Dear design office,

We build cells that load machine tools and sort parts by feel. We need a floor-mounted, six-axis robot arm for them, 600 a year.

It must handle 13 kg of gripper and part at a reach of 1,388 mm, measured from the vertical axis to the wrist centre. The load's centre of gravity lies up to 50 mm beyond the force sensor's face and 50 mm off the flange axis, and we never accelerate it at more than 1 g. The joints should manage 200°/s at the waist, 140 at the shoulder, 190 at the elbow, 300 in the wrist and 600 at the flange. The arm must reach every point round itself from either side, and the flange must turn 300° each way. It should return to a point within ±0.1 mm at full reach.

Our pedestals have a 350 mm square top with four M12 holes on a 250 mm square. The foot must bear wholly on it; anything above it may overhang at the back. Our hoist limits the arm to 150 kg. The tool flange is ISO 9409-1-40-4-M6. Between it and the gripper sits a force sensor, 80 mm across and 33 thick, held by four M5 on a 66 mm circle.

The gripper sends eight signals. Our valves sit on the forearm and need eight outputs and two 6 mm air lines there. No signal wire may cross a joint in the open. Our cabinet supplies six 200 V servo amplifiers, 24 V and 5 V.

The cells are dry, with some chips about: IP40. If power fails, the arm must not drop, and it must still know its position afterwards.

The maker will be a general machine works with turning, milling, grinding, gear cutting, welding, sheet metal and printing. Its suppliers cover forging, extrusion, every kind of casting, moulding, rubber, plating and electronics.

Regards,
Cell engineering

**Design reasoning**

**What the load asks of each joint**

I start at full stretch. The load sits 1.45 m from the shoulder axis, so it needs 13 × 9.81 × 1.45 = 185 N m. My link masses (upper arm 30 kg, elbow 16, forearm 11, wrist and sensor 4) are estimates, and add about 340. The shoulder therefore holds some 530 N m, and twice that at 1 g upward. The elbow holds about 210. At the wrist bend the load's lever is 97 mm to the flange, 48 of adapter and sensor, and 50 of tool, with 50 off axis: 201 mm in all. That is 25.6 N m, plus about 2.7 for the wrist itself. The flange needs 13 × 9.81 × 0.05 = 6.4 N m. The waist lifts nothing, but must accelerate roughly 70 kg m²; 1 g at 1.58 m is 6.2 rad/s², or 435 N m.

**Lengths, and where the motors go**

I set the shoulder axis 450 mm up and 130 forward, the upper arm at 565, and the forearm at 690 with a 65 offset. The reach is 130 + 565 + √(690² + 65²) = 1,388 mm.

At shoulder and elbow the simple choice is a motor outside the reducer. The shoulder reducer's cap already ends 139 mm from the middle, and a 146 mm motor on it would reach 285. I put the motor on the axis inside the arm's barrel instead, and the cover ends at 175. Both joints become forks. The reducer sits in the far side, and a hollow trunnion with a thin ball bearing in the near side. The harness enters through that trunnion, so it crosses the joint under cover.

At the waist a motor on the axis would block the harness. It hangs 78 mm off centre under the base's deck, and drives a gear that runs round a fixed, hollow spindle.

For the flange, a motor in the wrist housing would sit where the hand's lead must run, and take its own cables across the bend. Both wrist motors lie across the forearm instead. One belt drives the bend. The other turns a shaft on the bend axis, and a mitre pair turns that drive toward the flange. The price is that bending the wrist turns the flange a little, which the controller must correct.

**Drives**

The first three joints get cycloidal reducers with their own angular bearings, and the wrist gets strain wave units. All are bought, as are the servo motors, each with a 24 V brake and a battery-backed absolute encoder.

- Waist: 1.5 kW, 112 to 1, rated 420 N m and 1,000 at peak, against 435 at peak.
- Shoulder: 1.5 kW, 160 to 1, 600 and 1,500, against 530 held and 1,060 at peak.
- Elbow: 750 W, 121 to 1, 245 and 612, against 210 and 420.
- Forearm roll: 400 W, 75 to 1, 39 and 98, against 28 and 57.
- Wrist bend: 200 W, 80 to 1, 30 and 60, against 28 and 57.
- Flange: 200 W, 45 to 1, 11 and 30, against 6.4 and 13.

At the motors' 6,000 rpm the slowest joint, the shoulder, could turn at 225°/s. I rate the six at 234, 164, 219, 375, 375 and 720°/s.

The shoulder's bolts must hold the drive's peak, 1,500 N m. On the hard stop the weight comes on top, but there the stop pin takes the sum, about 2,000 N m. Twelve M10 on a 120 mm circle sit on 20 mm washers, which keep the aluminium to 165 MPa at 36 kN a bolt. They grip 12 × 36 kN × 0.15 × 60 mm = 3,900 N m. But 165 MPa is the least yield strength of sand-cast A356 in the T6 temper, which the model doesn't call for yet, so whether the bolts keep their preload has to be tested.

The tightest bearing is the crossed roller bearing in the roll reducer. At 2 g in all, load, forearm and wrist tilt it with about 240 N m, against its 258. I set the 1 g limit in the controller, since the shoulder motor could exceed it.

**Stopping past half a turn**

A fixed pin and stop would end the waist short of 180° each way. I lay a loose 12 mm steel ring round the reducer. With the ring centred, a dog on the shoulder meets its lug after 168° and drags it 23° further, until its pin meets a urethane pad. That gives 191°, one degree past the ±190° working range. Shoulder and elbow have 18 mm pins in arc tracks with the same pads.

Without a stop, a control fault could wind up the cables in the forearm roll. A 12 mm thick steel arc lies under two of the roll reducer's screws and runs in a track in the forearm's end, which stops it at about 147°, just past the ±145° working range. The drive's peak and the load press on it with (98 + 28) / 0.0515 = 2.4 kN, or 139 MPa of shear in its two M4 screws; class 8.8 yields in shear at about 370. The roll ends short of half a turn, but with the wrist bent the other way the tool still takes every attitude.

**Castings, covers and gears**

Base, shoulder, upper arm, elbow block, forearm tube, wrist fork and wrist housing are hollow, with bosses and seats on several sides. At 600 a year I choose sand casting in A356 with cores. Steel dies would not repay themselves on links this large, and welded boxes would need machined hubs let into them. The castings part on the middle plane with 1.1° of draft, and every seat stands on a face that a mill can reach.

The covers are ABS mouldings, because their sunk screw wells and pockets need a shaped inside as well as outside. Their outer walls have 2.5° of draft. The shoulder and elbow covers screw to laser-cut steel brackets, and foam gaskets close their rims. Screws through ABS have a nylon patch, as liquid thread lock would crack it.

The waist gears and the input pinions are 16MnCr5, hobbed and case hardened. Their flanks must be ground to hold the backlash I assume, and both that step and the hardening still need a supplier.

**Wires through six joints**

The harness is about 35 mm across and passes a 36.5 mm liner in the waist. There 600 mm of it takes the twist, 317°/m. At shoulder and elbow a slack loop unrolls round the motor. The forearm roll has only 295 mm for ±145°, or 492°/m. Ordinary torsion cable takes about 360, so these leads are robot cable for ±900°/m.

One 14-core lead goes on to the hand. It runs in a standing sleeve inside the spinning flange shaft and ends in a slip ring, so the flange twists nothing. Air lines and valve outputs end under the forearm.

**Building and servicing it**

The arm goes together from the floor up: spindle, gear, motor and reducer in the base, then stop ring and shoulder. The harness is laid through the waist before the turret lid closes it. The upper arm is lowered between the cheeks, the reducer pushed in from the far side, and motor and trunnion from the near side. The near bearing is bonded in, and its compound sets after the trunnion is home, so it lines up with the reducer. The elbow repeats this. Forearm, wrist, sensor, the rest of the harness and the covers follow.

The backup cells come out on their own cover. The bend belt changes once its cap is lifted off. Stop pads can be changed only with the joint apart.

**Check against the brief**

- Reach: met, 1,388 mm.
- 13 kg at 1 g: to be tested. On estimated masses it holds, with only 7% left in the roll bearing and 5% in the wrist bend.
- Speeds: met as joint speeds. At full stretch your 1 g limit itself allows only √(9.81 / 1.58) = 2.5 rad/s, about 143°/s, at the waist.
- All-round reach: met, ±190°. Flange: met, ±360°.
- ±0.1 mm: not shown. The waist gears have 0.16 mm of lost motion at full reach, ±0.08. That leaves 0.04 mm for all else, and one arc minute in the waist reducer alone is 0.4. I need its figure from the maker, then a test. Fine points should be approached from one side.
- Mass: met, 131 kg with sensor and adapter against 150, by estimate.
- Pedestal: met, with a 300 mm foot. Tool flange and sensor faces: met.
- IP40: to be tested. The slot beside the turret lid relies on foam.
- No drop: met once the brakes have closed. The shoulder brake holds 8 × 160 = 1,280 N m against 530, and the elbow's 387 against 210. The wrist's three hold over three times their load. How far the arm sinks before they close is still to be worked out.
- Position after a power cut: met, by the encoders' backup cells: three of about 2 Ah give 0.3 mA for some two years.
- Eight inputs and eight outputs: met. Two 6 mm air lines: open. They end in M5 ports under the forearm, whose fittings narrow them to 2.5 mm. I must ask what flow your valves need; if it is more, the ports must grow.
- Cabinet: met in voltage. The motors run on 200 V, brakes and hand on 24 V, and encoders on 5 V. Please confirm that the amplifiers give the peaks, up to 25 A at waist and shoulder.
- Signal wires under cover at every joint: met. The life of the leads through the forearm roll is to be tested.
- 600 a year: the processes suit it; not costed.

Two weak spots remain. The pads absorb 2.3 J, enough for teaching speed only; from full speed the controller and brakes must stop the arm. A control fault could then drive it through a stop and into someone, so before release waist, shoulder and elbow need safety-rated monitoring of position and speed, separate from the motion control, and a test that it stops the loaded arm short of its pads from full speed. That may cost speed near the ends of travel. This need is missed, and the model has no such monitoring. Still to be worked out are a second, safety-rated reading of each joint beside its one encoder, a cabinet that can act on it, and how far the loaded joints run on before their brakes hold. The roll's stop has no pad, so from full speed the controller must halt the forearm before it, or the blow could shear the stop's screws. A control fault defeats that, so the roll needs the same monitoring, or a padded stop with stronger screws; neither is in the model.

design.py (build123d, millimetres) builds the pieces and their assembly, and ends with product, the parts list, where each made piece names the folder of its shop programs. Its other words: bodies: what moves as one, the first standing still; joins: how the copies of a body hold; joints: a tree, each at 0 in the pose drawn; couples: gears, screws, belts and cables; followers: pushed along until they touch; cables: drawn only; order: each copy with the way it comes from, and how far; show: about six seconds of the product at work; stands: false if it is held, hung or bolted down; mounted: what a wall, door or bench holds; pushed: stays until it is moved on; yearly: how many are made in a year; spec: the ratings, loads, sizes and flows of such a product; drives: what moves each axis; tools: tool points with their payload. Part 1 of 5:

FILE: design.py
"""Six-axis industrial arm: 13 kg payload, 1,388 mm reach. Its front is toward -x, and its near side toward -y."""

import math
from collections import defaultdict, namedtuple
from functools import cache

from build123d import *


# ---------------------------------------------------------------- Kinds of size
# A machined feature is cut from one side. "at" holds its two coordinates across that side's axis, top and floor lie along it.
Land = namedtuple("Land", "name low high top floor corner", defaults=[25])
Seat = namedtuple("Seat", "name at d top floor cored fit lead", defaults=[0, False, True])
Drilled = namedtuple("Drilled", "name at d top depth kind", defaults=["drill"])
Tapped = namedtuple("Tapped", "name at d top depth")
Track = namedtuple("Track", "name at r start end width top floor")
Rim = namedtuple("Rim", "name level along", defaults=[None])  # the edge round a face, which a chamfer mill breaks: all of it, or along one land
Mouth = namedtuple("Mouth", "name at d level")  # the far edge of a through hole, which a dovetail cutter breaks from inside it
# A turned piece starts at a height; outside and inside list its steps as (diameter, height at which the step ends). A nose (depth, length) leads a seal on.
Turned = namedtuple("Turned", "start outside inside lead nose", defaults=[(), 0.5, None])
Gear = namedtuple("Gear", "module teeth low high shift", defaults=[0])
Bearing = namedtuple("Bearing", "name bore d width grams")
Motor = namedtuple("Motor", "watts torque holds size flange pcd screw pilot shaft nose stator brake_d brake encoder_d length plug grams")
Cycloid = namedtuple("Cycloid", "torque d body carrier pcd count screw out_pcd out_screw pins crank grams")
Wave = namedtuple("Wave", "size ratio torque d body pcd count screw out out_pcd out_count out_screw neck flange back hub hub_pcd hub_count end bore grams")
Plate = namedtuple("Plate", "outline thickness holes tapped", defaults=[[]])
Cover = namedtuple("Cover", "outline height roof edge wall seat wells notches pockets gap", defaults=[0, (), (), (), 1])


def polar(r, angle, about=(0, 0)):
    return about[0] + r * math.cos(math.radians(angle)), about[1] + r * math.sin(math.radians(angle))


def ring(pcd, count, start=0, about=(0, 0)):
    return [polar(pcd / 2, start + 360 * k / count, about) for k in range(count)]


def hub_ring(pcd):
    """Twelve bolts, three between each two of the motor's screws."""
    return [at for start in (-24, 0, 24) for at in ring(pcd, 4, start)]


def grid(us, vs):
    return [(u, v) for u in us for v in vs]


def both(size, about=0):
    return about - size, about + size


def oblong(u0, u1, v0, v1, r):
    """The corner circles of a rounded rectangle, counter-clockwise."""
    return [(u0 + r, v0 + r, r), (u1 - r, v0 + r, r), (u1 - r, v1 - r, r), (u0 + r, v1 - r, r)]


def centres(a, b):
    return a.module * (a.teeth + b.teeth) / 2


# ---------------------------------------------------------------- Axes and pose
J2_AT = (-130, 450)
UPPER_ARM, ELBOW_OFFSET, FOREARM, FLANGE_REACH = 565, 65, 690, 97
J3_AT = (UPPER_ARM, 0)
J2_POSE, J3_POSE, J5_POSE = -50, 140, 12
J1_RANGE, J2_RANGE, J3_RANGE, J4_RANGE, J5_RANGE, J6_RANGE = both(190), (-90, 150), (-10, 157.5), both(145), both(120), both(360)
OVERRUN = 1  # from the end of a range to the pad of its hard stop
ARM_RISE = 90 + J2_POSE
MIDDLE = [(0, 0)]

# ---------------------------------------------------------------- Shop sizes
STOCK, CORE_PRINT, CAST_DRAFT, MOULD_DRAFT, DRILL_POINT, LEAD_IN, EDGE_BREAK = 2, 25, 1.1, 2.5, 140, 0.5, 0.4
PITCH = {2.5: 0.45, 3: 0.5, 4: 0.7, 5: 0.8, 6: 1, 8: 1.25, 10: 1.5, 12: 1.75}
TAP_DRILL = {2.5: 2.05, 3: 2.5, 4: 3.3, 5: 4.2, 6: 5, 8: 6.8, 10: 8.5}
CLEAR = {2.5: 2.9, 3: 3.4, 4: 4.5, 5: 5.5, 6: 6.6, 8: 9, 10: 11, 12: 14}
MOULDED_CLEAR = {3: 3.8, 4: 4.5}  # with room for the scatter of shrinkage
CLINCH = {3: (4.2, 6.3, 1.5), 4: (5.4, 7.9, 2)}  # self-clinching nuts: hole, body, height
CAP_HEAD = {2.5: (4.5, 2), 3: (5.5, 2.5), 4: (7, 3), 5: (8.5, 4), 6: (10, 5), 8: (13, 6), 10: (16, 8), 12: (18, 10)}  # ISO 4762: head, key
BUTTON_HEAD = {3: (5.7, 1.65, 2), 4: (7.6, 2.2, 2.5), 6: (10.5, 3.3, 4)}  # ISO 7380: head, height, key
WASHER = {8: (8.4, 16, 1.6), 10: (10.5, 20, 2)}  # ISO 7089, 300 HV: they spread the reducer bolts' full preload to 165 MPa
SLIP, WIDE_SLIP, TIGHT = 0.04, 0.12, 0.012
BACKLASH = 0.025  # off each gear's teeth, whose flanks are ground
SUN_BACKLASH = 0.08  # off the centre gear's, whose mesh takes up the play of the J1 reducer in its pilot
ORIGIN_PIN, ORIGIN_MARK = 6, 5  # a pin drops through two holes, or two marks meet, where an axis stands at its origin
FOAM = 1.5  # a gasket's thickness over the gap that it fills
PARALLEL_KEY_B = 6  # width
PARALLEL_KEY_H = 6  # height
PARALLEL_KEY_L = 16  # length over the round ends
PARALLEL_KEY_CHAMFER = 0.3  # chamfer of the long edges
RING_TERMINAL_HOLE = 4.3  # hole in the ring
RING_TERMINAL_B = 8.5  # ring's outer diameter
RING_TERMINAL_T = 0.8  # ring thickness
RING_TERMINAL_F = 7  # from the stud's axis to the barrel
RING_TERMINAL_BARREL = 4  # barrel's outer diameter
RING_TERMINAL_BARRELL = 4.8  # barrel length
GREASE_NIPPLE_D = 6  # thread, major diameter
GREASE_NIPPLE_DEEP = 5.5  # length of the thread
GREASE_NIPPLE_AF = 7  # hexagon, across flats
GREASE_NIPPLE_BODY = 3  # height of the hexagon
GREASE_NIPPLE_ANGLE = 0  # the head's lean from the thread's axis
GREASE_NIPPLE_Z = 3  # height at which the head's axis leaves the thread's
GREASE_NIPPLE_OUT = 0  # along the head's axis to its foot
GREASE_NIPPLE_HEAD = 6.5  # diameter of the head's bead, which the coupler grips

# ---------------------------------------------------------------- Bought drives
# The motors' flanges, pilots and shafts are the standard 115 / 95 / 19, 90 / 70 / 19 and 70 / 50 / 14; shafts under 30 long are shortened to order.
SERVO_1500 = Motor(1500, 4.8, 8, 100, 10, 115, 8, 95, 19, 25, 88, 84, 120, 64, 146, (22, 20, 22), 6200)
SERVO_750 = Motor(750, 2.4, 3.2, 80, 8, 90, 6, 70, 19, 25, 56, 66, 92, 52, 112, (20, 16, 18), 3100)
SERVO_400 = Motor(400, 1.3, 1.3, 60, 6, 70, 4, 50, 14, 30, 66, 44, 90, 40, 110, (10, 14, 16), 1500)
SERVO_200 = Motor(200, 0.64, 1.3, 60, 6, 70, 4, 50, 14, 22, 46, 44, 68, 40, 86, (8, 12, 14), 1100)
MOTOR_PILOT_H, SOCKET = 3, (8, 12, 14)
KEY_DEEP, KEY_Z, KEYWAY_TO, KEYWAY_END, KEY_RELIEF = 3.5, 13.5, 12.3, 22, (25, 3)  # DIN 6885 for a 19 shaft; the slotting tool runs out in the relief
PINION_SEAL, WAIST_SEAL, SLEEVE_SEAL = (32, 42, 7), (42, 62, 8), (9, 13, 3)
J1_PINION, J1_WHEEL, J1_SUN = Gear(1.5, 24, 15, 30), Gear(1.5, 80, 0, 11.5), Gear(1.5, 48, 25, 36)
INPUT_PINION = Gear(1.25, 12, 80, 92, 0.3)
J1_UNIT = Cycloid(490, 222, 182, 160, 204, 12, 8, 130, 10, 52, Gear(1.5, 30, -12, -3), 14600)
J2_UNIT = Cycloid(600, 183, 160, 146, 172, 16, 6, 120, 10, 40, Gear(1.25, 48, 59, 69, -0.3), 8900)
J3_UNIT = Cycloid(245, 133, 113, 102, 123, 12, 5, 90, 8, 44, Gear(1.25, 33, 59, 69, -0.3), 3800)
CYCLOID_FLANGE, CYCLOID_LENGTH, HUB_WALL = (44, 58), 79, 22
CRANK_D, CARRIER_THREAD, WAVE_THREAD, CAP_INLET, J1_OUTLET = 12, 18, 8, [(0, -24)], [(0, 44)]
CORD, GROOVE, SPINDLE_O_RING, HUB_O_RING, WAIST_O_RING, CASE_O_RING, SEALING_RING = 2, (2.8, 1.6), 44, 48, 104, 186, (6.2, 10, 1)
MOTOR_O_RING, MOTOR_CORD, MOTOR_GROOVE = 70, 3, (4.2, 2.1)  # it seals on the end of the J1 motor's spigot, which leaves the whole spigot to the pilot
J1_FLANGE, J1_CASE, J1_HEIGHT, J1_SPIGOT = 18, 47, 54, 8
J4_UNIT = Wave(25, 50, 39, 115, 90, 102, 12, 4, 76, 57, 12, 4, 5, (12, 21), 48.5, 42, 35.5, 6, 54.5, 29, 2050)
J5_UNIT = Wave(20, 80, 34, 86, 70, 78, 8, 3, 54, 36, 8, 4, 3, (13, 20), 24, 24, 14, 3, 26.5, 0, 750)
J6_UNIT = Wave(17, 50, 16, 78, 62, 70, 8, 3, 44, 35, 8, 3, 4, (14, 21), 27, 26, 15, 4, 26.7, 20, 550)
# Four M2.5 draw a web in the J6 wave generator onto the end of its shaft. They grip 9 N m against the 0.9 of peak torque, and are reached through the output's bore.
J6_WEB, J6_HUB_SCREWS, J6_SHAFT_BORE, J6_OUTPUT_BORE = (22.5, 24.5), ring(J6_UNIT.hub_pcd, J6_UNIT.hub_count), 10, 26
BELT_PITCH, BELT_W, BELT_BACK, BELT_LAND = 5, 9, 1.17, 0.57  # HTD 5M
BELT_TOOTH = [(0.55, 1.95), (1.3, 1.2), (1.5, 0)]
GROOVE_W, GROOVE_DEEP = 3.2, 2.2
PULLEY_TEETH, J4_PULLEY_TEETH, CROSS_PULLEY_TEETH, J4_BELT, J5_BELT, J6_BELT = 22, 33, 20, 50, 75, 98
PULLEY_HUB, PULLEY_L, PULLEY_WALL, PULLEY_Z, J4_PULLEY_Z = 5.5, 18.5, 5, 3.5, 9.5
BELT_Z = (PULLEY_HUB + PULLEY_L) / 2
J4_CENTRES = 55.56
J5_CENTRES, J6_CENTRES = ((teeth - (PULLEY_TEETH + driven) / 2) * BELT_PITCH / 2 for teeth, driven in ((J5_BELT, PULLEY_TEETH), (J6_BELT, CROSS_PULLEY_TEETH)))
MITRE_MODULE, MITRE_TEETH, MITRE_FACE, MITRE_BORE, MITRE_BACK, MITRE_SCREW = 1.25, 22, 6, 14, 24, 20
GEAR_SHIM, BELT_SHIM = (14.1, 20, 0.5), (6.1, 12, 1)  # DIN 988, picked to set the mesh and the belt's tension
B6800, B6804, B6809, B6900 = Bearing("6800", 10, 19, 5, 6), Bearing("6804", 20, 32, 7, 18), Bearing("6809", 45, 58, 7, 40), Bearing("6900", 10, 22, 6, 10)
B6813, B6824, B150 = Bearing("6813", 65, 85, 10, 130), Bearing("6824", 120, 150, 16, 560), Bearing("thin section", 150, 176, 13, 460)

# ---------------------------------------------------------------- Cable guides
LINERS, GUIDE_SLEEVE, SLEEVE_START = {"Waist": (36.5, 38, 118), "Forearm": (23, 24, 90), "Lead": (6, 7.5, 6)}, (7, 9, 65.5), 2  # bore, outside, length
SLEEVE_SLOT, SLEEVE_LUG = (3.4, 2), (3, 1.7)  # width, depth: lugs in the gear case and on the slip ring's rotor lie in the sleeve's slotted ends
GUIDE_SLEEVE_CUTS = {side: [Land("slot", (-8, -SLEEVE_SLOT[0] / 2), (8, SLEEVE_SLOT[0] / 2), end, end - s * SLEEVE_SLOT[1], 1.6)] for side, s, end in (("+Z", 1, GUIDE_SLEEVE[2]), ("-Z", -1, 0))}
SLIP_RING, SLIP_RING_FLANGE, SLIP_RING_SCREWS, SLIP_RING_STUB, RECESS_FLOOR = (15.5, 19), (24.6, 1.5), ring(20, 2, 90), 6, -11.5
SLIP_RING_END = RECESS_FLOOR + SLIP_RING_FLANGE[1]
SLIP_RING_Z = SLIP_RING_END - SLIP_RING[1]
WRIST_PLUG, FLANGE_PLUG, SENSOR_PLUG, PLUG_DEEP = (5.5, 12), (5, 20), (5, 12), 4  # diameter, length: each passes every bore on its lead's way
FLANGE_PLUG_R, SENSOR_SOCKET = 14, [(-6, 7)]
# The harness is strapped to a tie plate's neck, which lies at the plate's origin and runs along x.
TIE_T, TIE_HOLES, TIE_NECK, STRAP_W = 2, grid((20, 32), [27.5]), (6, 12), 4.8
TIE_EDGES = [(v, TIE_T / 2, 0.75 * TIE_T) for v in both((TIE_NECK[1] - TIE_T) / 2)]
TIE_LOOPS = {"Waist": [(0, 30, 8), (-1, 19, 8), *TIE_EDGES, (1, 19, 8)], "Elbow": [(0, 10, 10), *TIE_EDGES], "Forearm": [(0, 10, 10), *TIE_EDGES]}

# ---------------------------------------------------------------- Hard stops: a pin runs in an arc track, squeezes a pad by a quarter, and lands on the track's metal end
# A pad takes 2.3 J, twice what the loaded arm carries at teaching speed. From full speed it is the controller's limits and the brakes that stop an axis.
# The metal holds peak torque and weight together: 8, 21 and 12 kN at J1, J2 and J3, which is at most 490 MPa in a pin and 140 MPa on a track's end.
STOP_D, STOP_HEAD, STOP_HEAD_Z, STOP_TOP, STOP_REACH, STOP_FLAT, TRACK_PLAY = 18, 20, 5, 15, 35, 3.5, 0.5
PAD_L, PAD_W, PAD_H, PAD_STROKE = 20, 15, 5, 5  # narrower and lower than its pocket, so that it can bulge


def stop_tracks(r, pin, first, last, top, floor):
    """A shallow track that holds the pads, and under it a shorter one that stops the pin. The pin meets a pad at the angles first and last."""
    ledge = top - PAD_H - 1
    return [Track(name, (0, 0), r, first - math.degrees(run / r), last + math.degrees(run / r), pin + 2 * TRACK_PLAY, *levels)
            for name, run, levels in (("stop pad track", PAD_L - TRACK_PLAY, (top, ledge)), ("stop track", PAD_STROKE - TRACK_PLAY, (ledge, floor)))]


def stop_seat(at, outside, flange, inside):
    """Head and shank both fit, so the pin bears over the casting's whole thickness. Its own chamfers lead it in."""
    ledge = flange + STOP_HEAD_Z - 0.2
    return [Seat("stop pin head", [at], STOP_HEAD, outside, ledge, fit=True, lead=False), Seat("stop pin", [at], STOP_D, ledge, inside - 1, fit=True, lead=False)]


# ---------------------------------------------------------------- Base
FOOT, FOOT_T, FOOT_BOLTS = 150, 20, grid(both(125), both(125))  # four M12 on a 250 square
BASE_R, BASE_TOP, COLLAR_R, COLLAR_Z, BASE_WALL, TAIL_HALF = 131, 208, 140, 188, 15, 88
TAIL_SIDE, SQUARE_COLLAR = (60, FOOT + 16, 5, 200), 126
RIB, MOTOR_PAD, GEAR_ROOM_TOP, GEAR_MOUTH_R, TAIL_INSIDE, WINDOW_HALF, CABLE_WINDOW = (26, 14), 110, 187, 88, 140, 66, (32, 142)
PAD_X, FOOT_PINS, FOOT_NOTCH = 50, grid(both(92), both(137)), ((-20, -16), (20, 9))
DECK = (154, 167)  # motor seat and gear room floor
J1_MOTOR_AT, PILOT_FLOOR = (centres(J1_PINION, J1_WHEEL), 0), DECK[0] + MOTOR_PILOT_H + 0.2
SPINDLE_Z, WHEEL_Z, GEAR_BEARINGS = 164, 170, (13, 29)
STOP_R, RING_PIN, RING_T, RING_R, LUG_R, DOG_HALF, DOG_ANGLE = 123, (16, 24), 12, 120, 135, 10, 12  # lug and dog meet face to face at DOG_ANGLE
RING_TRAVEL = J1_RANGE[1] + OVERRUN - 180 + DOG_ANGLE
J1_TRACKS = stop_tracks(STOP_R, RING_PIN[0], *both(RING_TRAVEL), BASE_TOP, BASE_TOP + RING_T - RING_PIN[1] - 1)
WAIST_TIE, WAIST_POST, EARTH_SCREWS = (-8, -58), 80, grid((-20, 10), [21])
WAIST_TIE_SCREWS = [(WAIST_TIE[0] - u, WAIST_TIE[1] + v) for u, v in TIE_HOLES]
LIFTING_HOLES, J1_ORIGIN = grid(both(112), both(112)), [(32, -143)]  # M10 for the transport brackets, whose screws clear the shoulder's skirt
HATCH, HATCH_Z = (-82, 147, -79, 79), 7
HATCH_SCREWS = grid((-60, 30, 120), both(72.5))
SPINDLE_SCREWS = ring(57, 4, 45)
FRAME_SCREWS = grid(both(62), (21, 161))
J1_RING, J1_OUT_RING = ring(J1_UNIT.pcd, J1_UNIT.count, 15), ring(J1_UNIT.out_pcd, 8, 22.5)
J1_INLET, GREASE_Y = [(22, 175)], 125


def foot_side(s):
    lands = [Land("front bolt seat", (-175, FOOT_T), (-100, 45), s * FOOT, s * 108, 10.5), Land("rear bolt seat", (100, FOOT_T), (175, 45), s * FOOT, s * 108, 10.5),
             Land("notch in the foot", *FOOT_NOTCH, s * FOOT, s * (FOOT - 10), 5.5)]
    return lands + [Rim(land.name, land.top, land) for land in lands]


BASE_CUTS = {
    "-Z": [Land("sole", (-240, -165), (215, 165), -6, 0, 40),
           Land("lower box face", (FOOT, -170), (FOOT + 22, 170), 0, 104, 10.5),
           Land("locating face", (-FOOT - 22, -170), (-FOOT, 170), 0, 27, 10.5),
           Rim("sole", 0),
           Land("hatch recess", HATCH[::2], HATCH[1::2], 0, HATCH_Z, 10.5),
           Land("tie post pad", (-54, -46), (-12, -15), DECK[0] - 3, DECK[0], 10.5),
           Land("motor seat", (-40, -58), (136, 58), DECK[0] - 3, DECK[0]),
           Seat("motor pilot", [J1_MOTOR_AT], SERVO_1500.pilot, DECK[0], PILOT_FLOOR, 44, True),
           Track("motor O-ring groove", J1_MOTOR_AT, (MOTOR_O_RING + 2 * MOTOR_CORD - MOTOR_GROOVE[0]) / 2, 0, 360, MOTOR_GROOVE[0], PILOT_FLOOR, PILOT_FLOOR + MOTOR_GROOVE[1]),
           Tapped("tie posts", WAIST_TIE_SCREWS, 4, DECK[0], 9.2),
           Drilled("floor bolts", FOOT_BOLTS, CLEAR[12], 0, 25),
           Mouth("floor bolt hole", FOOT_BOLTS, CLEAR[12], FOOT_T),
           Drilled("locating pins", FOOT_PINS, 8, 0, 25, "ream"),
           Tapped("motor screws", ring(SERVO_1500.pcd, 4, 45, J1_MOTOR_AT), 8, DECK[0], 19),
           Tapped("hatch screws", HATCH_SCREWS, 4, HATCH_Z, 14)],
    "+Z": [Land("top face", (-240, -165), (230, 165), BASE_TOP + 6, BASE_TOP, 40),
           Land("upper box face", (FOOT, -110), (FOOT + 22, 110), BASE_TOP, 103, 10.5),
           Rim("top face", BASE_TOP),
           Seat("reducer pilot", MIDDLE, J1_UNIT.body, BASE_TOP, BASE_TOP - 10, 176, True),
           Seat("spindle seat", MIDDLE, 68, DECK[1], SPINDLE_Z, 28, True),
           Seat("spindle O-ring", MIDDLE, SPINDLE_O_RING + 2 * GROOVE[0], SPINDLE_Z, SPINDLE_Z - GROOVE[1], 24),
           *J1_TRACKS,
           Tapped("reducer screws", J1_RING, 8, BASE_TOP, 15),
           Tapped("transport brackets", LIFTING_HOLES, 10, BASE_TOP, 23),
           Drilled("J1 origin", J1_ORIGIN, ORIGIN_PIN, BASE_TOP, 10, "ream"),
           Tapped("spindle screws", SPINDLE_SCREWS, 4, SPINDLE_Z, 10)],
    "-X": [Rim("locating face", -FOOT)],
    "+X": [Rim("box face", FOOT), Tapped("box frame screws", FRAME_SCREWS, 5, FOOT, 16), Tapped("earth screws", EARTH_SCREWS, 4, FOOT, 16)],
    "-Y": foot_side(-1),
    "+Y": [*foot_side(1),
           Drilled("grease inlet face", J1_INLET, 14, GREASE_Y + 10, 10, "flat"),
           Tapped("grease inlet", J1_INLET, 6, GREASE_Y, 22)]}

# ---------------------------------------------------------------- Connector box
BOX_HALF, BOX_T, FRAME_T, BOX_FOLD, BOX_SCREW_HOLE = 80, 1.5, 2, (27, 146), 5
FRAME_HALF, BOX_SEAM, BOX_RELIEF = BOX_HALF - BOX_T - 0.3, 0.4, 0.9
BOX_SIDE = [(FOOT + BOX_SEAM, 8), (247, 22), (247, 150), (178, 192), (FOOT + BOX_SEAM, 192)]
BOX_BACK = BOX_SIDE[1][0]
BOX_SCREWS = grid([170], (30, 122, 176))
FRAME_Z, FRAME_DEEP, FRAME_WINDOW = (15, 186), 28, oblong(-65, 65, 30, 94, 5)
POWER_AT, SIGNAL_AT = CONNECTORS = (-34, 86), (34, 62)
POWER_FLANGE, POWER_HOUSING, POWER_WINDOW, POWER_PITCH = (43, 113, 4), (43, 93, 29), (35, 82), (32, 103)  # heavy-duty bulkhead housing, size 16 B
POWER_SCREWS, POWER_MODULES = grid(*[both(pitch / 2, at) for pitch, at in zip(POWER_PITCH, POWER_AT)]), (-22.5, -7.5, 7.5, 22.5)
CONNECTOR_D, CONNECTOR_PITCH, AIR_INLETS = 36, 36, grid(both(14, SIGNAL_AT[0]), [112])
CONNECTOR_SCREWS = grid(*[both(CONNECTOR_PITCH / 2, at) for at in SIGNAL_AT])
EARTH_STUD = (0, 36)
BOX_HOLES = [([SIGNAL_AT], CONNECTOR_D), (AIR_INLETS, 12.5), (CONNECTOR_SCREWS, CLINCH[3][0]), (POWER_SCREWS, CLINCH[4][0]), ([EARTH_STUD], 4)]
DOOR_WINDOW, DOOR_AT = (50, 60), (210, 74)
CELL, CELL_Z, HOLDER, HOLDER_FLOOR = (14.5, 50.5), 12.5, (47, 57, 16), 3  # ER6, the size of AA
DOOR_SCREWS, HOLDER_SCREWS, CELL_PITCH = grid(both(24), both(36)), [(0, -15), (0, 15)], 15
BOARD_T, PLUG_H = 1.6, 8
JUNCTION_Z, JUNCTION_HOLES, HAND_HOLES = 118, grid(both(53), both(16)), grid(both(27), both(17))
ENCODER_SOCKETS, TRUNK_SOCKET, CELL_SOCKETS = grid(range(-40, 41, 16), [-12]), (-26, 11), grid((18, 30, 42), [15])
HAND_SOCKETS, FORCE_SOCKET, WRIST_SOCKET = grid((0, 10, 20), [3]), (10, -16), (-10, -1)  # the first three: inputs to the base, outputs to the valves, outputs from the base
JUNCTION_POSTS = [(u, JUNCTION_Z + v) for u, v in JUNCTION_HOLES]
FRAME_HOLES = [(FRAME_SCREWS, CLEAR[5]), (EARTH_SCREWS, CLEAR[4]), (JUNCTION_POSTS, CLINCH[3][0])]

# ---------------------------------------------------------------- Shoulder
TURRET_R, TURRET_Z, TURRET_RIM, TURRET_TOP, TURRET_APEX, TURRET_FLAT = 147, 211, 250, 288, 338, 84
PLATFORM_X, TURRET_PAD_TOP, TURRET_PAD_HALF = (-88, 5), 254, 155
WEB_SIDE, WEB_BLEND = [(-25, 240, 12), (104, 240, 12), (112, 346, -80), (-38, 410, 12)], 7
RIDGE_SIDE, RIDGE_HALF = [(70, 262, 4), (113, 266, 4), (80, 288, 4)], 42
SKIRT_INSIDE, SKIRT_ROOF, SKIRT_COVE, WAIST_HOLE_R = 138, 243, 20, 26  # the cove feeds the pads as the casting freezes
J1_FACE = BASE_TOP + J1_HEIGHT
CHEEK, CHEEK_R, NECK_R, NECK_LENGTH, NECK_LEAN = (87, 120), 108, 77, 130, -60
NECK_AT = polar(NECK_LENGTH, NECK_LEAN)
J2_FACE, J2_STOP_R, J2_STOP_ANGLE, RING_ROOF = 60, J2_UNIT.d / 2 + STOP_FLAT + 0.5, -90, BASE_TOP + RING_T + 0.6
CHEEK_WINDOW = (-65, -8, 292, 320)
HARNESS_ANGLE, CHEEK_EARTH = -55, (-95, 297)
SHOULDER_POSTS = [polar(97.5, 56), polar(97.5, 169), (10, -135), (120, -85)]
CLAMP_HALF, CLAMP_H, CLAMP_PAD = 29, 18, (48, 14, 4)
SHOULDER_CLAMP = polar(122, HARNESS_ANGLE, J2_AT)
J2_RING, J2_OUT_RING = ring(J2_UNIT.pcd, J2_UNIT.count, 11.25, J2_AT), hub_ring(J2_UNIT.out_pcd)
J2_TRUNNION_Y, J2_TRUNNION_PCD = 110, 171
J2_TRUNNION_RING = ring(J2_TRUNNION_PCD, 6, 30, J2_AT)
TURRET_SCREWS, TURRET_SCREW_Z = [polar(126, angle) for angle in (-25, 0, 25)], 255
RIM_Y, RIM_HOLE = -101, polar(CHEEK_R, 7, J2_AT)
J2_ORIGIN_R, J3_ORIGIN_R = 98, 82  # under the near covers: J2 is pinned at 0, and J3 at 90
CHEEK_POSTS = [(J2_AT[0] + u, J2_AT[1] + v) for u, v in SHOULDER_POSTS]
TURRET_LID = Cover([(-68, -67, 17), (0, 0, TURRET_FLAT), (-68, 67, 17)], 42, [(-25, -168, 210), (-25, -400, 50)], 7, 3, wells=[(4, -66), (4, 66), (66, 0)])  # its screws lie behind the J2 barrel
LID_WINDOW, LID_WINDOW_H, LID_GASKET_LIP = (-61, -5), 22, 3.5
LID_WINDOW_X = sum(LID_WINDOW) / 2
CHEEK_GASKET, CHEEK_GASKET_R, CHEEK_GASKET_WAY = (74, 35, 5), 8, 23  # length, height and thickness, corner, height of the harness's way
SHOULDER_CUTS = {
    "-Z": [Land("skirt", (-230, -170), (230, 170), TURRET_Z - 6, TURRET_Z, 40),
           Rim("skirt", TURRET_Z),
           Seat("J1 carrier seat", MIDDLE, J1_UNIT.carrier, J1_FACE - 3, J1_FACE, 52, True),
           Seat("seal bore", MIDDLE, WAIST_SEAL[1], J1_FACE, J1_FACE + 10, 52, True),
           Track("way of the stop ring's lug", (0, 0), STOP_R, *both(165), 27, TURRET_Z, RING_ROOF),
           Track("inside of the dog", (0, 0), RING_R - 9, *both(10, 180), 22, TURRET_Z, RING_ROOF),
           Drilled("J1 bolts", J1_OUT_RING, CLEAR[10], J1_FACE, 20),
           Drilled("grease way", J1_OUTLET, 5, J1_FACE, 16),
           Drilled("J1 origin", J1_ORIGIN, ORIGIN_PIN, TURRET_Z, TURRET_PAD_TOP - TURRET_Z + 2, "ream")],
    "+Z": [Land("lid face", (-145, -86), (150, 86), TURRET_TOP + 6, TURRET_TOP),
           Drilled("J1 bolt heads", J1_OUT_RING, WASHER[10][1] + 1, TURRET_TOP, 13, "flat"),
           Tapped("grease outlet", J1_OUTLET, 6, TURRET_TOP, 10),
           Seat("fixture hole face", TURRET_SCREWS, 14, TURRET_SCREW_Z + 16, TURRET_SCREW_Z),
           Tapped("fixture hole", TURRET_SCREWS, 6, TURRET_SCREW_Z, 18),
           Tapped("lid screws", TURRET_LID.wells, 4, TURRET_TOP, 10),
           Seat("upper rim hole", [(-64, RIM_Y)], 8, 542, 530)],
    "+X": [Drilled("rear rim hole", [(RIM_Y, RIM_HOLE[1])], 6, RIM_HOLE[0] + 2, 6)],
    "+Y": [Land("far cover face", (-325, 257), (15, 590), CHEEK[1] + 3, CHEEK[1], 78),
           Rim("far cover face", CHEEK[1]),
           Seat("reducer flange", [J2_AT], J2_UNIT.d + 1.5, CHEEK[1], J2_FACE + CYCLOID_FLANGE[0], 152),
           Seat("reducer pilot", [J2_AT], J2_UNIT.body, J2_FACE + CYCLOID_FLANGE[0], CHEEK[0] - 1, 152, True),
           Tapped("reducer screws", J2_RING, 6, J2_FACE + CYCLOID_FLANGE[0], 20),
           *stop_seat(polar(J2_STOP_R, J2_STOP_ANGLE, J2_AT), CHEEK[1], J2_FACE + CYCLOID_FLANGE[0], CHEEK[0]),
           Tapped("cover posts", CHEEK_POSTS, 4, CHEEK[1], 10)],
    "-Y": [Land("near cover face", (-325, 257), (15, 590), -CHEEK[1] - 3, -CHEEK[1], 78),
           Rim("near cover face", -CHEEK[1]),
           Seat("trunnion flange", [J2_AT], J2_UNIT.d + 1.5, -CHEEK[1], -J2_TRUNNION_Y, 152),
           Seat("trunnion pilot", [J2_AT], 158, -J2_TRUNNION_Y, 1 - CHEEK[0], 152, True),
           Tapped("trunnion screws", J2_TRUNNION_RING, 6, -J2_TRUNNION_Y, 13),
           Drilled("J2 origin", [polar(J2_ORIGIN_R, 90, J2_AT)], ORIGIN_PIN, -CHEEK[1], CHEEK[1] - CHEEK[0] + 1, "ream"),
           Tapped("cover posts, earth and clamp", CHEEK_POSTS + [CHEEK_EARTH] + ring(2 * CLAMP_HALF, 2, HARNESS_ANGLE + 90, SHOULDER_CLAMP), 4, -CHEEK[1], 10)]}
# A pocket is (x, y, length, width, angle, its screw's distance from the middle).
POST_H, BRACKET_T, COVER_GAP = 25, 4, 2
COVER_SEAT = POST_H + BRACKET_T - COVER_GAP
SHOULDER_COVER = Cover([(0, 0, CHEEK_R - 0.5), (*NECK_AT, NECK_R - 0.5)], 53, (15, -25, 850), 12, 3, COVER_SEAT, wells=[(0, 63), (0, -63)],
                       pockets=[(-74, 0, 50, 18, 90, 15), (74, 0, 50, 18, 90, 15), (63, -123, 48, 18, 0, 0)], gap=COVER_GAP)

# ---------------------------------------------------------------- Upper arm: x along it from J2, z toward its front
ARM_HALF, ARM_WALL, BARREL_R, BARREL_HALF, BARREL_WALL = 62, 9, 108, 84, 15
ARM_CROWN, ARM_EDGE, BARREL_BLEND, EAR_BLEND = 5, 10, 8, 20
EAR, EAR_R, EAR_TAIL_R, EAR_LENGTH, EAR_LEAN = (70, 100), 95, 66, 200, 12
EAR_TAIL = polar(-EAR_LENGTH, EAR_LEAN, J3_AT)
ARM_SIDE = [(0, -11, 95), (369, -42, 63)]
ARM_ROOM = [(24, -13, 93), (350, -40.5, 64.5)]
FORK_GAP = [(330, 79, 40), (391, -4, -20), (498, -83, -8), (530, -130, 24), (640, -67, 100), (640, 60, 100)]  # clear of the elbow block on both of its stops
EAR_WINDOW = [(365, -43, 46), (425, -66, 24)]
BARREL_RIB, BARREL_RIB_ANGLE = (14, 24), 48  # it feeds the bearing's ring from the reducer's wall, beyond the sweep of the harness
J3_FACE, J3_STOP_R, J3_STOP_ANGLE = 41, J3_UNIT.d / 2 + STOP_FLAT + 0.5, 180
J2_TRACKS = stop_tracks(J2_STOP_R, STOP_D, J2_STOP_ANGLE - 90 - J2_RANGE[1] - OVERRUN, J2_STOP_ANGLE - 90 - J2_RANGE[0] + OVERRUN, BARREL_HALF, J2_FACE + CYCLOID_FLANGE[0] - STOP_REACH - 1)
ELBOW_POSTS = [polar(84, 55), polar(84, -55), (-85, -66), (-85, 66)]  # along and across the cover
EAR_POSTS = [polar(v, EAR_LEAN + 90, polar(u, EAR_LEAN, J3_AT)) for u, v in ELBOW_POSTS]
EAR_CLAMP = polar(-94, EAR_LEAN, J3_AT)
J3_RING, J3_OUT_RING = ring(J3_UNIT.pcd, J3_UNIT.count, 15, J3_AT), hub_ring(J3_UNIT.out_pcd)
J3_TRUNNION_Y, J3_TRUNNION_PCD = 89, 139
J3_TRUNNION_RING = ring(J3_TRUNNION_PCD, 6, 30, J3_AT)
ARM_BUFFER, ARM_BOSS, ARM_BOSS_LEAN = polar(123, 22), (280, 37), 10
ARM_CUTS = {
    "+Y": [Land("far ear face", (215, -125), (700, 115), EAR[1] + 3, EAR[1], 40),
           Land("far barrel face", (-200, -125), (150, 125), BARREL_HALF + 3, BARREL_HALF, 40),
           Rim("far ear face", EAR[1]), Rim("far barrel face", BARREL_HALF),
           Seat("room for the J2 case", MIDDLE, J2_UNIT.body + 4, BARREL_HALF, J2_FACE + 3, 158),
           Seat("J2 carrier seat", MIDDLE, J2_UNIT.carrier, J2_FACE + 3, J2_FACE, 0, True),
           Seat("J3 reducer flange", [J3_AT], J3_UNIT.d + 1.5, EAR[1], J3_FACE + CYCLOID_FLANGE[0], 106),
           Seat("J3 reducer pilot", [J3_AT], J3_UNIT.body, J3_FACE + CYCLOID_FLANGE[0], EAR[0] - 1, 106, True),
           Seat("seal bore", MIDDLE, PINION_SEAL[1], J2_FACE, J2_FACE - 8, 0, True),
           Seat("pinion way", MIDDLE, PINION_SEAL[0] + 4, J2_FACE - 8, J2_FACE - HUB_WALL - 4),
           *J2_TRACKS,
           Drilled("J2 bolts", J2_OUT_RING, CLEAR[10], J2_FACE, 16),
           Tapped("J3 reducer screws", J3_RING, 5, J3_FACE + CYCLOID_FLANGE[0], 17),
           *stop_seat(polar(J3_STOP_R, J3_STOP_ANGLE, J3_AT), EAR[1], J3_FACE + CYCLOID_FLANGE[0], EAR[0]),
           Tapped("cover posts", EAR_POSTS, 4, EAR[1], 10)],
    "-Y": [Land("near ear face", (215, -125), (700, 115), -EAR[1] - 3, -EAR[1], 40),
           Land("near barrel face", (-200, -125), (150, 125), -BARREL_HALF - 3, -BARREL_HALF, 40),
           Rim("near ear face", -EAR[1]), Rim("near barrel face", -BARREL_HALF),
           Seat("J2 bearing seat", MIDDLE, B150.d + WIDE_SLIP, -BARREL_HALF, B150.width - BARREL_HALF, 166, True),
           Seat("J2 motor seat", MIDDLE, 134, J2_FACE - HUB_WALL - STOCK, J2_FACE - HUB_WALL, 33),
           Seat("J2 motor pilot", MIDDLE, SERVO_1500.pilot, J2_FACE - HUB_WALL, J2_FACE - HUB_WALL + 4, 33, True),
           Seat("trunnion flange", [J3_AT], 151.5, -EAR[1], -J3_TRUNNION_Y, 106),
           Seat("trunnion pilot", [J3_AT], 127, -J3_TRUNNION_Y, 1 - EAR[0], 106, True),
           Drilled("J2 bolt heads", J2_OUT_RING, WASHER[10][1] + 1.5, J2_FACE - HUB_WALL - 3, 16, "flat"),
           Drilled("J2 origin", [(J2_ORIGIN_R, 0)], ORIGIN_PIN, -BARREL_HALF, 10, "ream"),
           Drilled("J3 origin", [polar(J3_ORIGIN_R, 0, J3_AT)], ORIGIN_PIN, -EAR[1], EAR[1] - EAR[0] + 1, "ream"),
           Tapped("J2 motor screws", ring(SERVO_1500.pcd, 4, 45), 8, J2_FACE - HUB_WALL, 15),
           Tapped("trunnion screws", J3_TRUNNION_RING, 5, -J3_TRUNNION_Y, 12),
           Tapped("cover posts and clamp", EAR_POSTS + ring(2 * CLAMP_HALF, 2, EAR_LEAN + 90, EAR_CLAMP), 4, -EAR[1], 10),
           Tapped("buffer", [ARM_BUFFER], 4, -ARM_HALF, 13)]}
ELBOW_COVER = Cover([(0, 0, EAR_R - 0.5), (-EAR_LENGTH, 0, EAR_TAIL_R - 0.5)], 46, (-50, 0, 950), 12, 3, COVER_SEAT, wells=[(53, 0), (-53, 0), (-118, 0)],
                    pockets=[(-88, v, 54, 16, 0, 18) for v in both(50)], gap=COVER_GAP)

# ---------------------------------------------------------------- Elbow block: about J3
ELBOW_HALF, ELBOW_WALL, HUB_R, HUB_HALF, ELBOW_FRONT, ELBOW_TOP = 65, 8, 89, 67, -274, 122
ELBOW_SIDE = [(-296, 14, 20), (-275, -46, -40), (-200, 19, 50), (-96, -66, -30), (0, 0, 84), (-42, 55, 75), (-296, 110, 20)]
ELBOW_ROOM = [(-226, 20, 20), (-200, 19, 43), (-40, -10, 20), (-42, 72, 41), (-226, 93, 20)]
ELBOW_CROWN, ELBOW_EDGE, HUB_BLEND = 4, 11, 1.8
ELBOW_HATCH, ELBOW_HATCH_HALF = (-224, -52), 51
J3_TRACKS = stop_tracks(J3_STOP_R, STOP_D, J3_STOP_ANGLE + 180 - J3_RANGE[1] - OVERRUN, J3_STOP_ANGLE + 180 - J3_RANGE[0] + OVERRUN, HUB_HALF, J3_FACE + CYCLOID_FLANGE[0] - STOP_REACH - 1)
J4_AT = (0, ELBOW_OFFSET)
J4_SEAT, J4_PLATE_X, PLATE_T = -260, -201, 4
LUG_X, LUG_GAP, LUG_Z = (-193, -165), 31.5, (77, 95)  # the J4 motor plate hangs on two lugs
LUG_RIB_Y = 47  # a rib on each wall feeds its lug from the front flange
ELBOW_TIE, TIE_LUG_Z = -108, ELBOW_OFFSET - 10
J4_ORIGIN = (50, 41)  # pinned from inside the forearm
J4_RING, J4_OUT_RING = ring(J4_UNIT.pcd, J4_UNIT.count, 15, J4_AT), ring(J4_UNIT.out_pcd, J4_UNIT.out_count, 15)
# J4's hard stop is an arc on the reducer's flange, under the two screws nearest to +y. It runs in a track in the forearm's end.
ROLL_STOP_R, ROLL_STOP_W, ROLL_STOP_T, ROLL_STOP_HALF, ROLL_STOP_SEAT = 51.5, 12, 12, 20, 8  # half its arc in degrees; the seat is its screws'
J4_MOTOR_AT = (0, ELBOW_OFFSET - J4_CENTRES)
J4_PLATE_SCREWS = grid((-185, -172), both(38.5))
FIXTURE_HOLES, FIXTURE_Z = grid([16], both(50)), 93
ELBOW_LID = Cover([(-224, -55, 8), (-30, -43, 20), (-30, 43, 20), (-224, 55, 8)], 8, oblong(-260, 20, -20, 8, 5), 5, 2.5,
                  notches=[(x, 56.5 * s, 90 * s) for x in (-218, -120, -36) for s in (-1, 1)])
ELBOW_CUTS = {
    "+Y": [Land("far hub face", (-180, -105), (135, 105), HUB_HALF + 3, HUB_HALF, 40),
           Seat("room for the J3 case", MIDDLE, J3_UNIT.body + 4, HUB_HALF, J3_FACE + 3, 111),
           Seat("J3 carrier seat", MIDDLE, J3_UNIT.carrier, J3_FACE + 3, J3_FACE, 0, True),
           Seat("seal bore", MIDDLE, PINION_SEAL[1], J3_FACE, J3_FACE - 8, 0, True),
           Seat("pinion way", MIDDLE, PINION_SEAL[0] + 4, J3_FACE - 8, J3_FACE - HUB_WALL - 4),
           *J3_TRACKS,
           Drilled("J3 bolts", J3_OUT_RING, CLEAR[8], J3_FACE, 16)],
    "-Y": [Land("near hub face", (-180, -105), (135, 105), -HUB_HALF - 3, -HUB_HALF, 40),
           Seat("J3 bearing seat", MIDDLE, B6824.d + WIDE_SLIP, -HUB_HALF, B6824.width - HUB_HALF, 140, True),
           Seat("J3 motor seat", MIDDLE, 108, J3_FACE - HUB_WALL - STOCK, J3_FACE - HUB_WALL, 33),
           Seat("J3 motor pilot", MIDDLE, SERVO_750.pilot, J3_FACE - HUB_WALL, J3_FACE - HUB_WALL + 4, 33, True),
           Drilled("J3 bolt heads", J3_OUT_RING, WASHER[8][1] + 1, J3_FACE - HUB_WALL, 9 + WASHER[8][2], "flat"),
           Drilled("J3 origin", [(0, J3_ORIGIN_R)], ORIGIN_PIN, -HUB_HALF, 10, "ream"),
           Tapped("J3 motor screws", ring(SERVO_750.pcd, 4, 45), 6, J3_FACE - HUB_WALL, 15),
           Drilled("J4 origin mark", [(ELBOW_FRONT + 4, ELBOW_OFFSET)], ORIGIN_MARK, -ELBOW_HALF, 0.8)],
    "+Z": [Land("lid face", (-233, -130), (40, 130), ELBOW_TOP + 8, ELBOW_TOP),
           Land("motor plate lugs", (LUG_X[0] - 8, -50), (LUG_X[1] + 8, 50), LUG_Z[1] + 3, LUG_Z[1], 8.5),
           Land("tie lug", (ELBOW_TIE + 4, 14), (ELBOW_TIE + 44, 42), TIE_LUG_Z + 3, TIE_LUG_Z, 8.5),
           Tapped("motor plate screws", J4_PLATE_SCREWS, 6, LUG_Z[1], 13),
           Tapped("tie plate screws", [(ELBOW_TIE + u, v) for u, v in TIE_HOLES], 4, TIE_LUG_Z, 8),
           Seat("fixture hole faces", FIXTURE_HOLES, 14, FIXTURE_Z + 16, FIXTURE_Z),
           Tapped("fixture holes", FIXTURE_HOLES, 6, FIXTURE_Z, 10),
           Tapped("lid screws", [n[:2] for n in ELBOW_LID.notches], 3, ELBOW_TOP, 8)],
    "-X": [Land("front face", (-160, -25), (120, 150), ELBOW_FRONT - 4, ELBOW_FRONT, 40),
           Rim("front face", ELBOW_FRONT),
           Seat("J4 reducer flange", [J4_AT], J4_UNIT.d + 2, ELBOW_FRONT, J4_SEAT, 84),
           Seat("J4 reducer pilot", [J4_AT], J4_UNIT.body, J4_SEAT, J4_SEAT + 30, 84, True),
           Tapped("J4 reducer screws", J4_RING, 4, J4_SEAT, 9),
           Drilled("J4 origin", [(J4_ORIGIN[0], ELBOW_OFFSET + J4_ORIGIN[1])], ORIGIN_PIN, ELBOW_FRONT, 10, "ream")]}

# ---------------------------------------------------------------- Forearm: about the wrist centre
FOREARM_HALF, FOREARM_WALL, SEAM_X, TUBE_END, TUBE_TOP = 65, 6, 246, FOREARM + ELBOW_FRONT - 1, 59
FOREARM_SIDE = [(0, 0, 57), (150, 937, 1000), (440, -46, 20), (440, 46, 20), (150, -937, 1000)]
FOREARM_CROWN, FOREARM_EDGE, FORK_BOSS_X = 4, 9, 112
TUBE_HATCH, TUBE_HATCH_HALF = (279, 391), 34
J4_FACE = FOREARM + J4_SEAT - J4_UNIT.flange[1]
FORK_EAR, FORK_FRONT, FORK_BACK, SPIGOT_D = (44, 56), 90, 234, 76
WRIST_GAP = [(-75, -80, 10), (108, -84, 5), (FORK_FRONT + 9, -44, -10), (FORK_FRONT + 9, 44, -10), (108, 84, 5), (-75, 80, 10)]  # flared, so that J5 meets its buffers first
FORK_ROOM = [(FORK_FRONT + 38, -23, 30), (FORK_BACK - 12, -44, 9), (FORK_BACK - 12, 44, 9), (FORK_FRONT + 38, 23, 30)]  # its wide front corners feed the near ear from the far one
FORK_SCREWS, DRIVER_HOLE = grid(both(37), both(25)), 12
HAND_BOARD_X, RIB_Z, FLOOR_RIBS = 321, -50, [(289, 327), (343, 375)]
SPINE_W = 24  # a rib along the floor feeds the two across it from the end walls
FOREARM_TIE, FOREARM_POST, VALVE_PORT = 290, 40, [(363, 0)]  # the socket of the hand's eight outputs lies between the air outlets
FOREARM_POSTS = [(FOREARM_TIE + u, v) for u, v in TIE_HOLES]
AIR_PORTS, OUTLET_Z = grid([363], both(18)), -64  # the two air lines open flush under the forearm, M5
HAND_POSTS = [(HAND_BOARD_X + u, v) for u, v in HAND_HOLES]
FOREARM_LID = Cover(oblong(267, 407, -47, 47, 10), 7.5, oblong(240, 430, -20, 7.5, 5), 4.5, 2.5, notches=[(x, 40.5 * s, 90 * s) for x in (284, 390) for s in (-1, 1)])
TUBE_CUTS = {
    "-X": [Land("front face", (-160, -85), (120, 85), SEAM_X - 4, SEAM_X, 40),
           Rim("front face", SEAM_X),
           Seat("spigot bore", MIDDLE, SPIGOT_D, SEAM_X, SEAM_X + 19, 70, True),
           Drilled("J4 screw faces", J4_OUT_RING, 12, J4_FACE - 15, 5, "flat"),
           Tapped("fork screws", FORK_SCREWS, 6, SEAM_X, 20)],
    "+X": [Land("rear face", (-160, -85), (120, 85), TUBE_END + 4, TUBE_END, 40),
           Rim("rear face", TUBE_END),
           Seat("room for the J4 case", MIDDLE, J4_UNIT.body + 3, TUBE_END, TUBE_END - 2),
           Track("roll stop track", (0, 0), ROLL_STOP_R, *both(J4_RANGE[1] + OVERRUN + ROLL_STOP_HALF), ROLL_STOP_W + 2 * TRACK_PLAY, TUBE_END, TUBE_END - 7),
           Seat("J4 output seat", MIDDLE, J4_UNIT.out, TUBE_END - 2, J4_FACE, 0, True),
           Seat("cable tube collar", MIDDLE, 35, J4_FACE, J4_FACE - 2.2),
           Seat("cable tube bore", MIDDLE, 27, J4_FACE - 2.2, J4_FACE - 14, 0, True),
           Drilled("J4 screws", J4_OUT_RING, CLEAR[4], J4_FACE, 12),
           Drilled("J4 origin", [J4_ORIGIN], ORIGIN_PIN, TUBE_END, 22, "ream")],
    "-Y": [Drilled("J4 origin mark", [(TUBE_END - 4, 0)], ORIGIN_MARK, -FOREARM_HALF, 0.8)],
    "+Z": [Land("lid recess", (266, -48), (408, 48), TUBE_TOP + 7, TUBE_TOP, 10.5),
           Drilled("post and port faces", HAND_POSTS + AIR_PORTS, 11.8, RIB_Z + 3, 3, "flat"),
           Drilled("tie post faces", FOREARM_POSTS, 9, RIB_Z + 3, 3, "flat"),
           Drilled("valve socket's nut", VALVE_PORT, 19, RIB_Z + 3, 3, "flat"),
           Tapped("lid screws", [n[:2] for n in FOREARM_LID.notches], 3, TUBE_TOP, 12),
           Tapped("board posts", HAND_POSTS, 3, RIB_Z, 8),
           Tapped("air ports", AIR_PORTS, 5, RIB_Z, 6.5)],
    "-Z": [Drilled("air outlet faces", AIR_PORTS, 12, OUTLET_Z - 3, 3, "flat"),
           Drilled("valve socket face", VALVE_PORT, 19, OUTLET_Z - 3, 3, "flat"),
           Drilled("valve socket", VALVE_PORT, 12.5, OUTLET_Z, 15),
           Tapped("tie posts", FOREARM_POSTS, 4, OUTLET_Z - 2, 18),
           Tapped("air outlets", AIR_PORTS, 5, OUTLET_Z, 6.5)]}
J5_FACE = 40

J5_RING, J5_OUT_RING = ring(J5_UNIT.pcd, J5_UNIT.count, 22.5), ring(J5_UNIT.out_pcd, J5_UNIT.out_count, 22.5)
PLATE_SLOTS = grid(both(20), both(40.5))
J5_BUFFERS, BUFFER_SEAT, BUFFER = grid([0], both(30)), 91.5, (12, 16)
GUARD_OUTLINE, GUARD_SCREWS, GUARD_H, GUARD_T, GUARD_WALL, GUARD_DRUM = [(0, 0, 40), (88, -32, 12), (88, 32, 12)], [(92, 36), (40, -37)], 7, 1, 2, (22, 25)
GUARD_MOUTH, LEAD_PAD = (94, -20), (11, 10, 3)
J5_ORIGIN, J6_MARK = [polar(48.5, 165)], 3
FOREARM_DIMPLES = grid([143], both(43))
FOREARM_COVER = Cover([(0, 0, 54), (150, 940, 1000), (233, -48.5, 12), (233, 48.5, 12), (150, -940, 1000)], 26, [(-90, -14, 40), (260, -48, 40), (212, -4, 30)], 8, 2.5,
                      notches=[(-49.5, 0, 180), (87, 53, 90), (87, -53, -90), (239, 47, 0), (239, -47, 0)])
FORK_CUTS = {
    "+Y": [Land("far cover face", (-150, -80), (290, 80), FORK_EAR[1] + 3, FORK_EAR[1], 40),
           Rim("far cover face", FORK_EAR[1]),
           Land("screw seats", (FORK_BACK - 16, -36), (FORK_BACK, 36), FORK_EAR[1], 31, 5.5),
           Seat("J5 reducer flange", MIDDLE, J5_UNIT.d + 1, FORK_EAR[1], J5_FACE + J5_UNIT.flange[0], 64),
           Seat("J5 reducer pilot", MIDDLE, J5_UNIT.body, J5_FACE + J5_UNIT.flange[0], FORK_EAR[0] - 1, 64, True),
           Tapped("J5 reducer screws", J5_RING, 3, J5_FACE + J5_UNIT.flange[0], 10.5),
           Tapped("motor plate screws", [(J5_CENTRES + u, v) for u, v in PLATE_SLOTS], 4, FORK_EAR[1], 10),
           Tapped("cover screws", [n[:2] for n in FOREARM_COVER.notches], 3, FORK_EAR[1], 8)],
    "-Y": [Land("near cover face", (-150, -80), (290, 80), -FORK_EAR[1] - 3, -FORK_EAR[1], 40),
           Rim("near cover face", -FORK_EAR[1]),
           Land("screw seats", (FORK_BACK - 16, -36), (FORK_BACK, 36), -FORK_EAR[1], -31, 5.5),
           Seat("J5 bearing seat", MIDDLE, B6813.d - TIGHT, -FORK_EAR[1], 1 - FORK_EAR[0], 64, True),
           Tapped("guard screws", GUARD_SCREWS, 3, -FORK_EAR[1], 7.5),
           Drilled("J5 origin", J5_ORIGIN, 4, -FORK_EAR[1], 13, "ream"),
           Tapped("motor plate screws", [(J6_CENTRES + u, v) for u, v in PLATE_SLOTS], 4, -FORK_EAR[1], 10),
           Tapped("cover screws", [n[:2] for n in FOREARM_COVER.notches], 3, -FORK_EAR[1], 8)],
    "+X": [Land("spigot end", (-160, -85), (120, 85), SEAM_X + 8, SEAM_X + 4, 40),
           Track("spigot", (0, 0), SPIGOT_D / 2 + 26, 0, 360, 52 + SLIP, SEAM_X + 4, SEAM_X),
           Rim("rear face", SEAM_X),
           Drilled("tube screws", FORK_SCREWS, CLEAR[6], SEAM_X, 13)],
    "-X": [Drilled("buffer faces", J5_BUFFERS, 14, BUFFER_SEAT - 3.5, 3.5, "flat"),
           Drilled("ways for the driver", FORK_SCREWS, DRIVER_HOLE, FORK_FRONT - 2, 13),
           Tapped("buffers", J5_BUFFERS, 4, BUFFER_SEAT, 9)]}

# ---------------------------------------------------------------- Wrist: the flange looks toward -x
WRIST_R, WRIST_HALF, WRIST_NOSE, J6_FACE = 46, 42, 76, 83
J6_SEAT, J6_BEARINGS = J6_FACE - J6_UNIT.flange[1], (27, 49)
J6_RING, J6_OUT_RING = ring(J6_UNIT.pcd, J6_UNIT.count, 22.5), ring(J6_UNIT.out_pcd, J6_UNIT.out_count, 22.5)
BOSS_RING, BOSS_WAY, GEAR_CASE_SCREWS, GEAR_CASE_FOOT = ring(57, 6, 30), [(20.4, 0)], ring(40, 2, 90), 8
LEAD_PORT, LEAD_PORT_X = 20, 43  # in line with the sleeve: a finger turns the lead's plug round the corner here
WRIST_SCREW, WRIST_PLUG_Z = [(-44, 0)], 41
GEAR_ROOM, GEAR_FLOOR, GEAR_WELL, WELL_FLOOR, LEAD_BEND, WRIST_PORT, BOSS_HEAD = 49, 30, 31, 8, 14, [(-18, 0)], 2
WRIST_CUTS = {
    "-Y": [Land("near face", (-140, -55), (75, 55), -WRIST_R - 1, -WRIST_HALF),
           Seat("gear room", MIDDLE, GEAR_ROOM, -WRIST_HALF, GEAR_FLOOR),
           Seat("boss pilot", MIDDLE, 50, -WRIST_HALF, 6 - WRIST_HALF, 49, True),
           Drilled("J5 origin", J5_ORIGIN, 4, -WRIST_HALF, 6, "ream"),
           Drilled("J6 origin mark", [(4 - WRIST_NOSE, 0)], J6_MARK, -WRIST_HALF, 0.3),
           Tapped("boss screws", BOSS_RING, 3, -WRIST_HALF, 9)],
    "+Y": [Land("far face", (-140, -55), (75, 55), WRIST_R + 1, WRIST_HALF),
           Seat("J5 output seat", MIDDLE, J5_UNIT.out, WRIST_HALF, J5_FACE, 0, True),
           Drilled("J5 screws", J5_OUT_RING, CLEAR[4], J5_FACE, 12),
           Tapped("gear case screws", GEAR_CASE_SCREWS, 3, J5_FACE, 11.5)],
    "+X": [Seat("lead port face", MIDDLE, LEAD_PORT + 5, WRIST_R + 1, LEAD_PORT_X), Seat("lead port", MIDDLE, LEAD_PORT, LEAD_PORT_X, GEAR_ROOM / 2 - 3)],
    "-X": [Land("nose", (-110, -60), (80, 60), -WRIST_NOSE - 5, -WRIST_NOSE),
           Rim("nose", -WRIST_NOSE),
           Seat("J6 reducer flange", MIDDLE, J6_UNIT.d + 1, -WRIST_NOSE, -J6_SEAT, 56),
           Seat("J6 reducer pilot", MIDDLE, J6_UNIT.body, -J6_SEAT, J6_UNIT.back - J6_FACE + 0.5, 24, True),
           Seat("gear way", MIDDLE, 30, J6_UNIT.back - J6_FACE + 0.5, -18, 24),
           Seat("bearing bore", MIDDLE, B6804.d - TIGHT, J6_UNIT.back - J6_FACE + 0.5, 0.1 - J6_BEARINGS[0], 30, True),
           Tapped("J6 reducer screws", J6_RING, 3, -J6_SEAT, 7)],
    **{side: [Drilled("plug faces", places, 12, s * WRIST_R, WRIST_R - WRIST_PLUG_Z, "flat"),
              Tapped("plugs", places, 6, s * WRIST_PLUG_Z, 10),
              Drilled("grease way", WRIST_PORT, 3.4, s * (WRIST_PLUG_Z - 12), 16)] for side, s, places in (("+Z", 1, WRIST_PORT + WRIST_SCREW), ("-Z", -1, WRIST_PORT))}}
TOOL_SCREWS, TOOL_PIN, PIN_DEEP = ring(40, 4, 45), [polar(20, 90)], 7  # ISO 9409-1-40-4-M6
COLLAR_D, SENSOR_D, SENSOR_T, ADAPTER_WEB = 92, 80, 33, 15
SENSOR_SCREWS, RECESS_D = ring(66, 4, 45), 25
# Sunk, angled bushes lay the hand's leads forward along the collar. With J5 at either end they clear the fork by 3, wherever J6 stands.
OUTLET_AT, BUSH_SEAT, BUSH_HOLE, BUSH_HEAD, BUSH_BEND, LEAD_R, LEAD_LEAN = (0, -8.6), 43, 10, (14, 7), 11.5, 48, 45

# ---------------------------------------------------------------- Turned pieces
SPINDLE = Turned(-1.4, [(SPINDLE_O_RING, 0), (68 - SLIP / 2, 4), (48.5, WHEEL_Z + GEAR_BEARINGS[0] - SPINDLE_Z), (B6809.bore + TIGHT, 47), (WAIST_SEAL[0], 116)], [(38, 116)], 0.3, (1.5, 4))
GEAR_SPACER = (B6809.bore + 0.2, 49, GEAR_BEARINGS[1] - GEAR_BEARINGS[0] - B6809.width)
CIRCLIP_Z, CIRCLIP_T, CIRCLIP_GROOVE = 42, 1.75, 42.5  # DIN 471 for a 45 shaft
WHEEL_BORE, WHEEL_SEAT, SHRINK = 70, 10, 0.06
J1_WHEEL_BLANK = Turned(0, [(123, J1_WHEEL.high)], [(WHEEL_BORE, WHEEL_SEAT), (76, J1_WHEEL.high)])
CENTRE_GEAR = Turned(3, [(WHEEL_BORE + SHRINK, WHEEL_SEAT), (74, J1_WHEEL.high), (66, J1_SUN.low), (75, J1_SUN.high)],
                     [(59, GEAR_BEARINGS[0]), (B6809.d - TIGHT, GEAR_BEARINGS[0] + B6809.width), (55, GEAR_BEARINGS[1]), (B6809.d - TIGHT, J1_SUN.high)])
J1_PINION_BLANK = Turned(4, [(31, 15), (39, 30)], [(SERVO_1500.shaft, SERVO_1500.nose), (5.5, 30)])
INPUT_PINION_BLANK = Turned(4, [(PINION_SEAL[0], 32), (20, 66), (12.4, 80), (18.25, 92)], [(SERVO_1500.shaft, SERVO_1500.nose), (5.5, 92)])
# The reducer locates its link, so a trunnion's shoulder stays 0.5 off the bearing. The motor comes out through the bore.
SHOULDER_TRUNNION = Turned(-39, [(B150.bore + TIGHT, -25.5), (158 - WIDE_SLIP, 0), (183, 6)], [(134, 6)], 1)
ELBOW_TRUNNION = Turned(-38, [(B6824.bore + TIGHT, -21.5), (127 - WIDE_SLIP, 0), (150, 6)], [(110, 6)], 1)
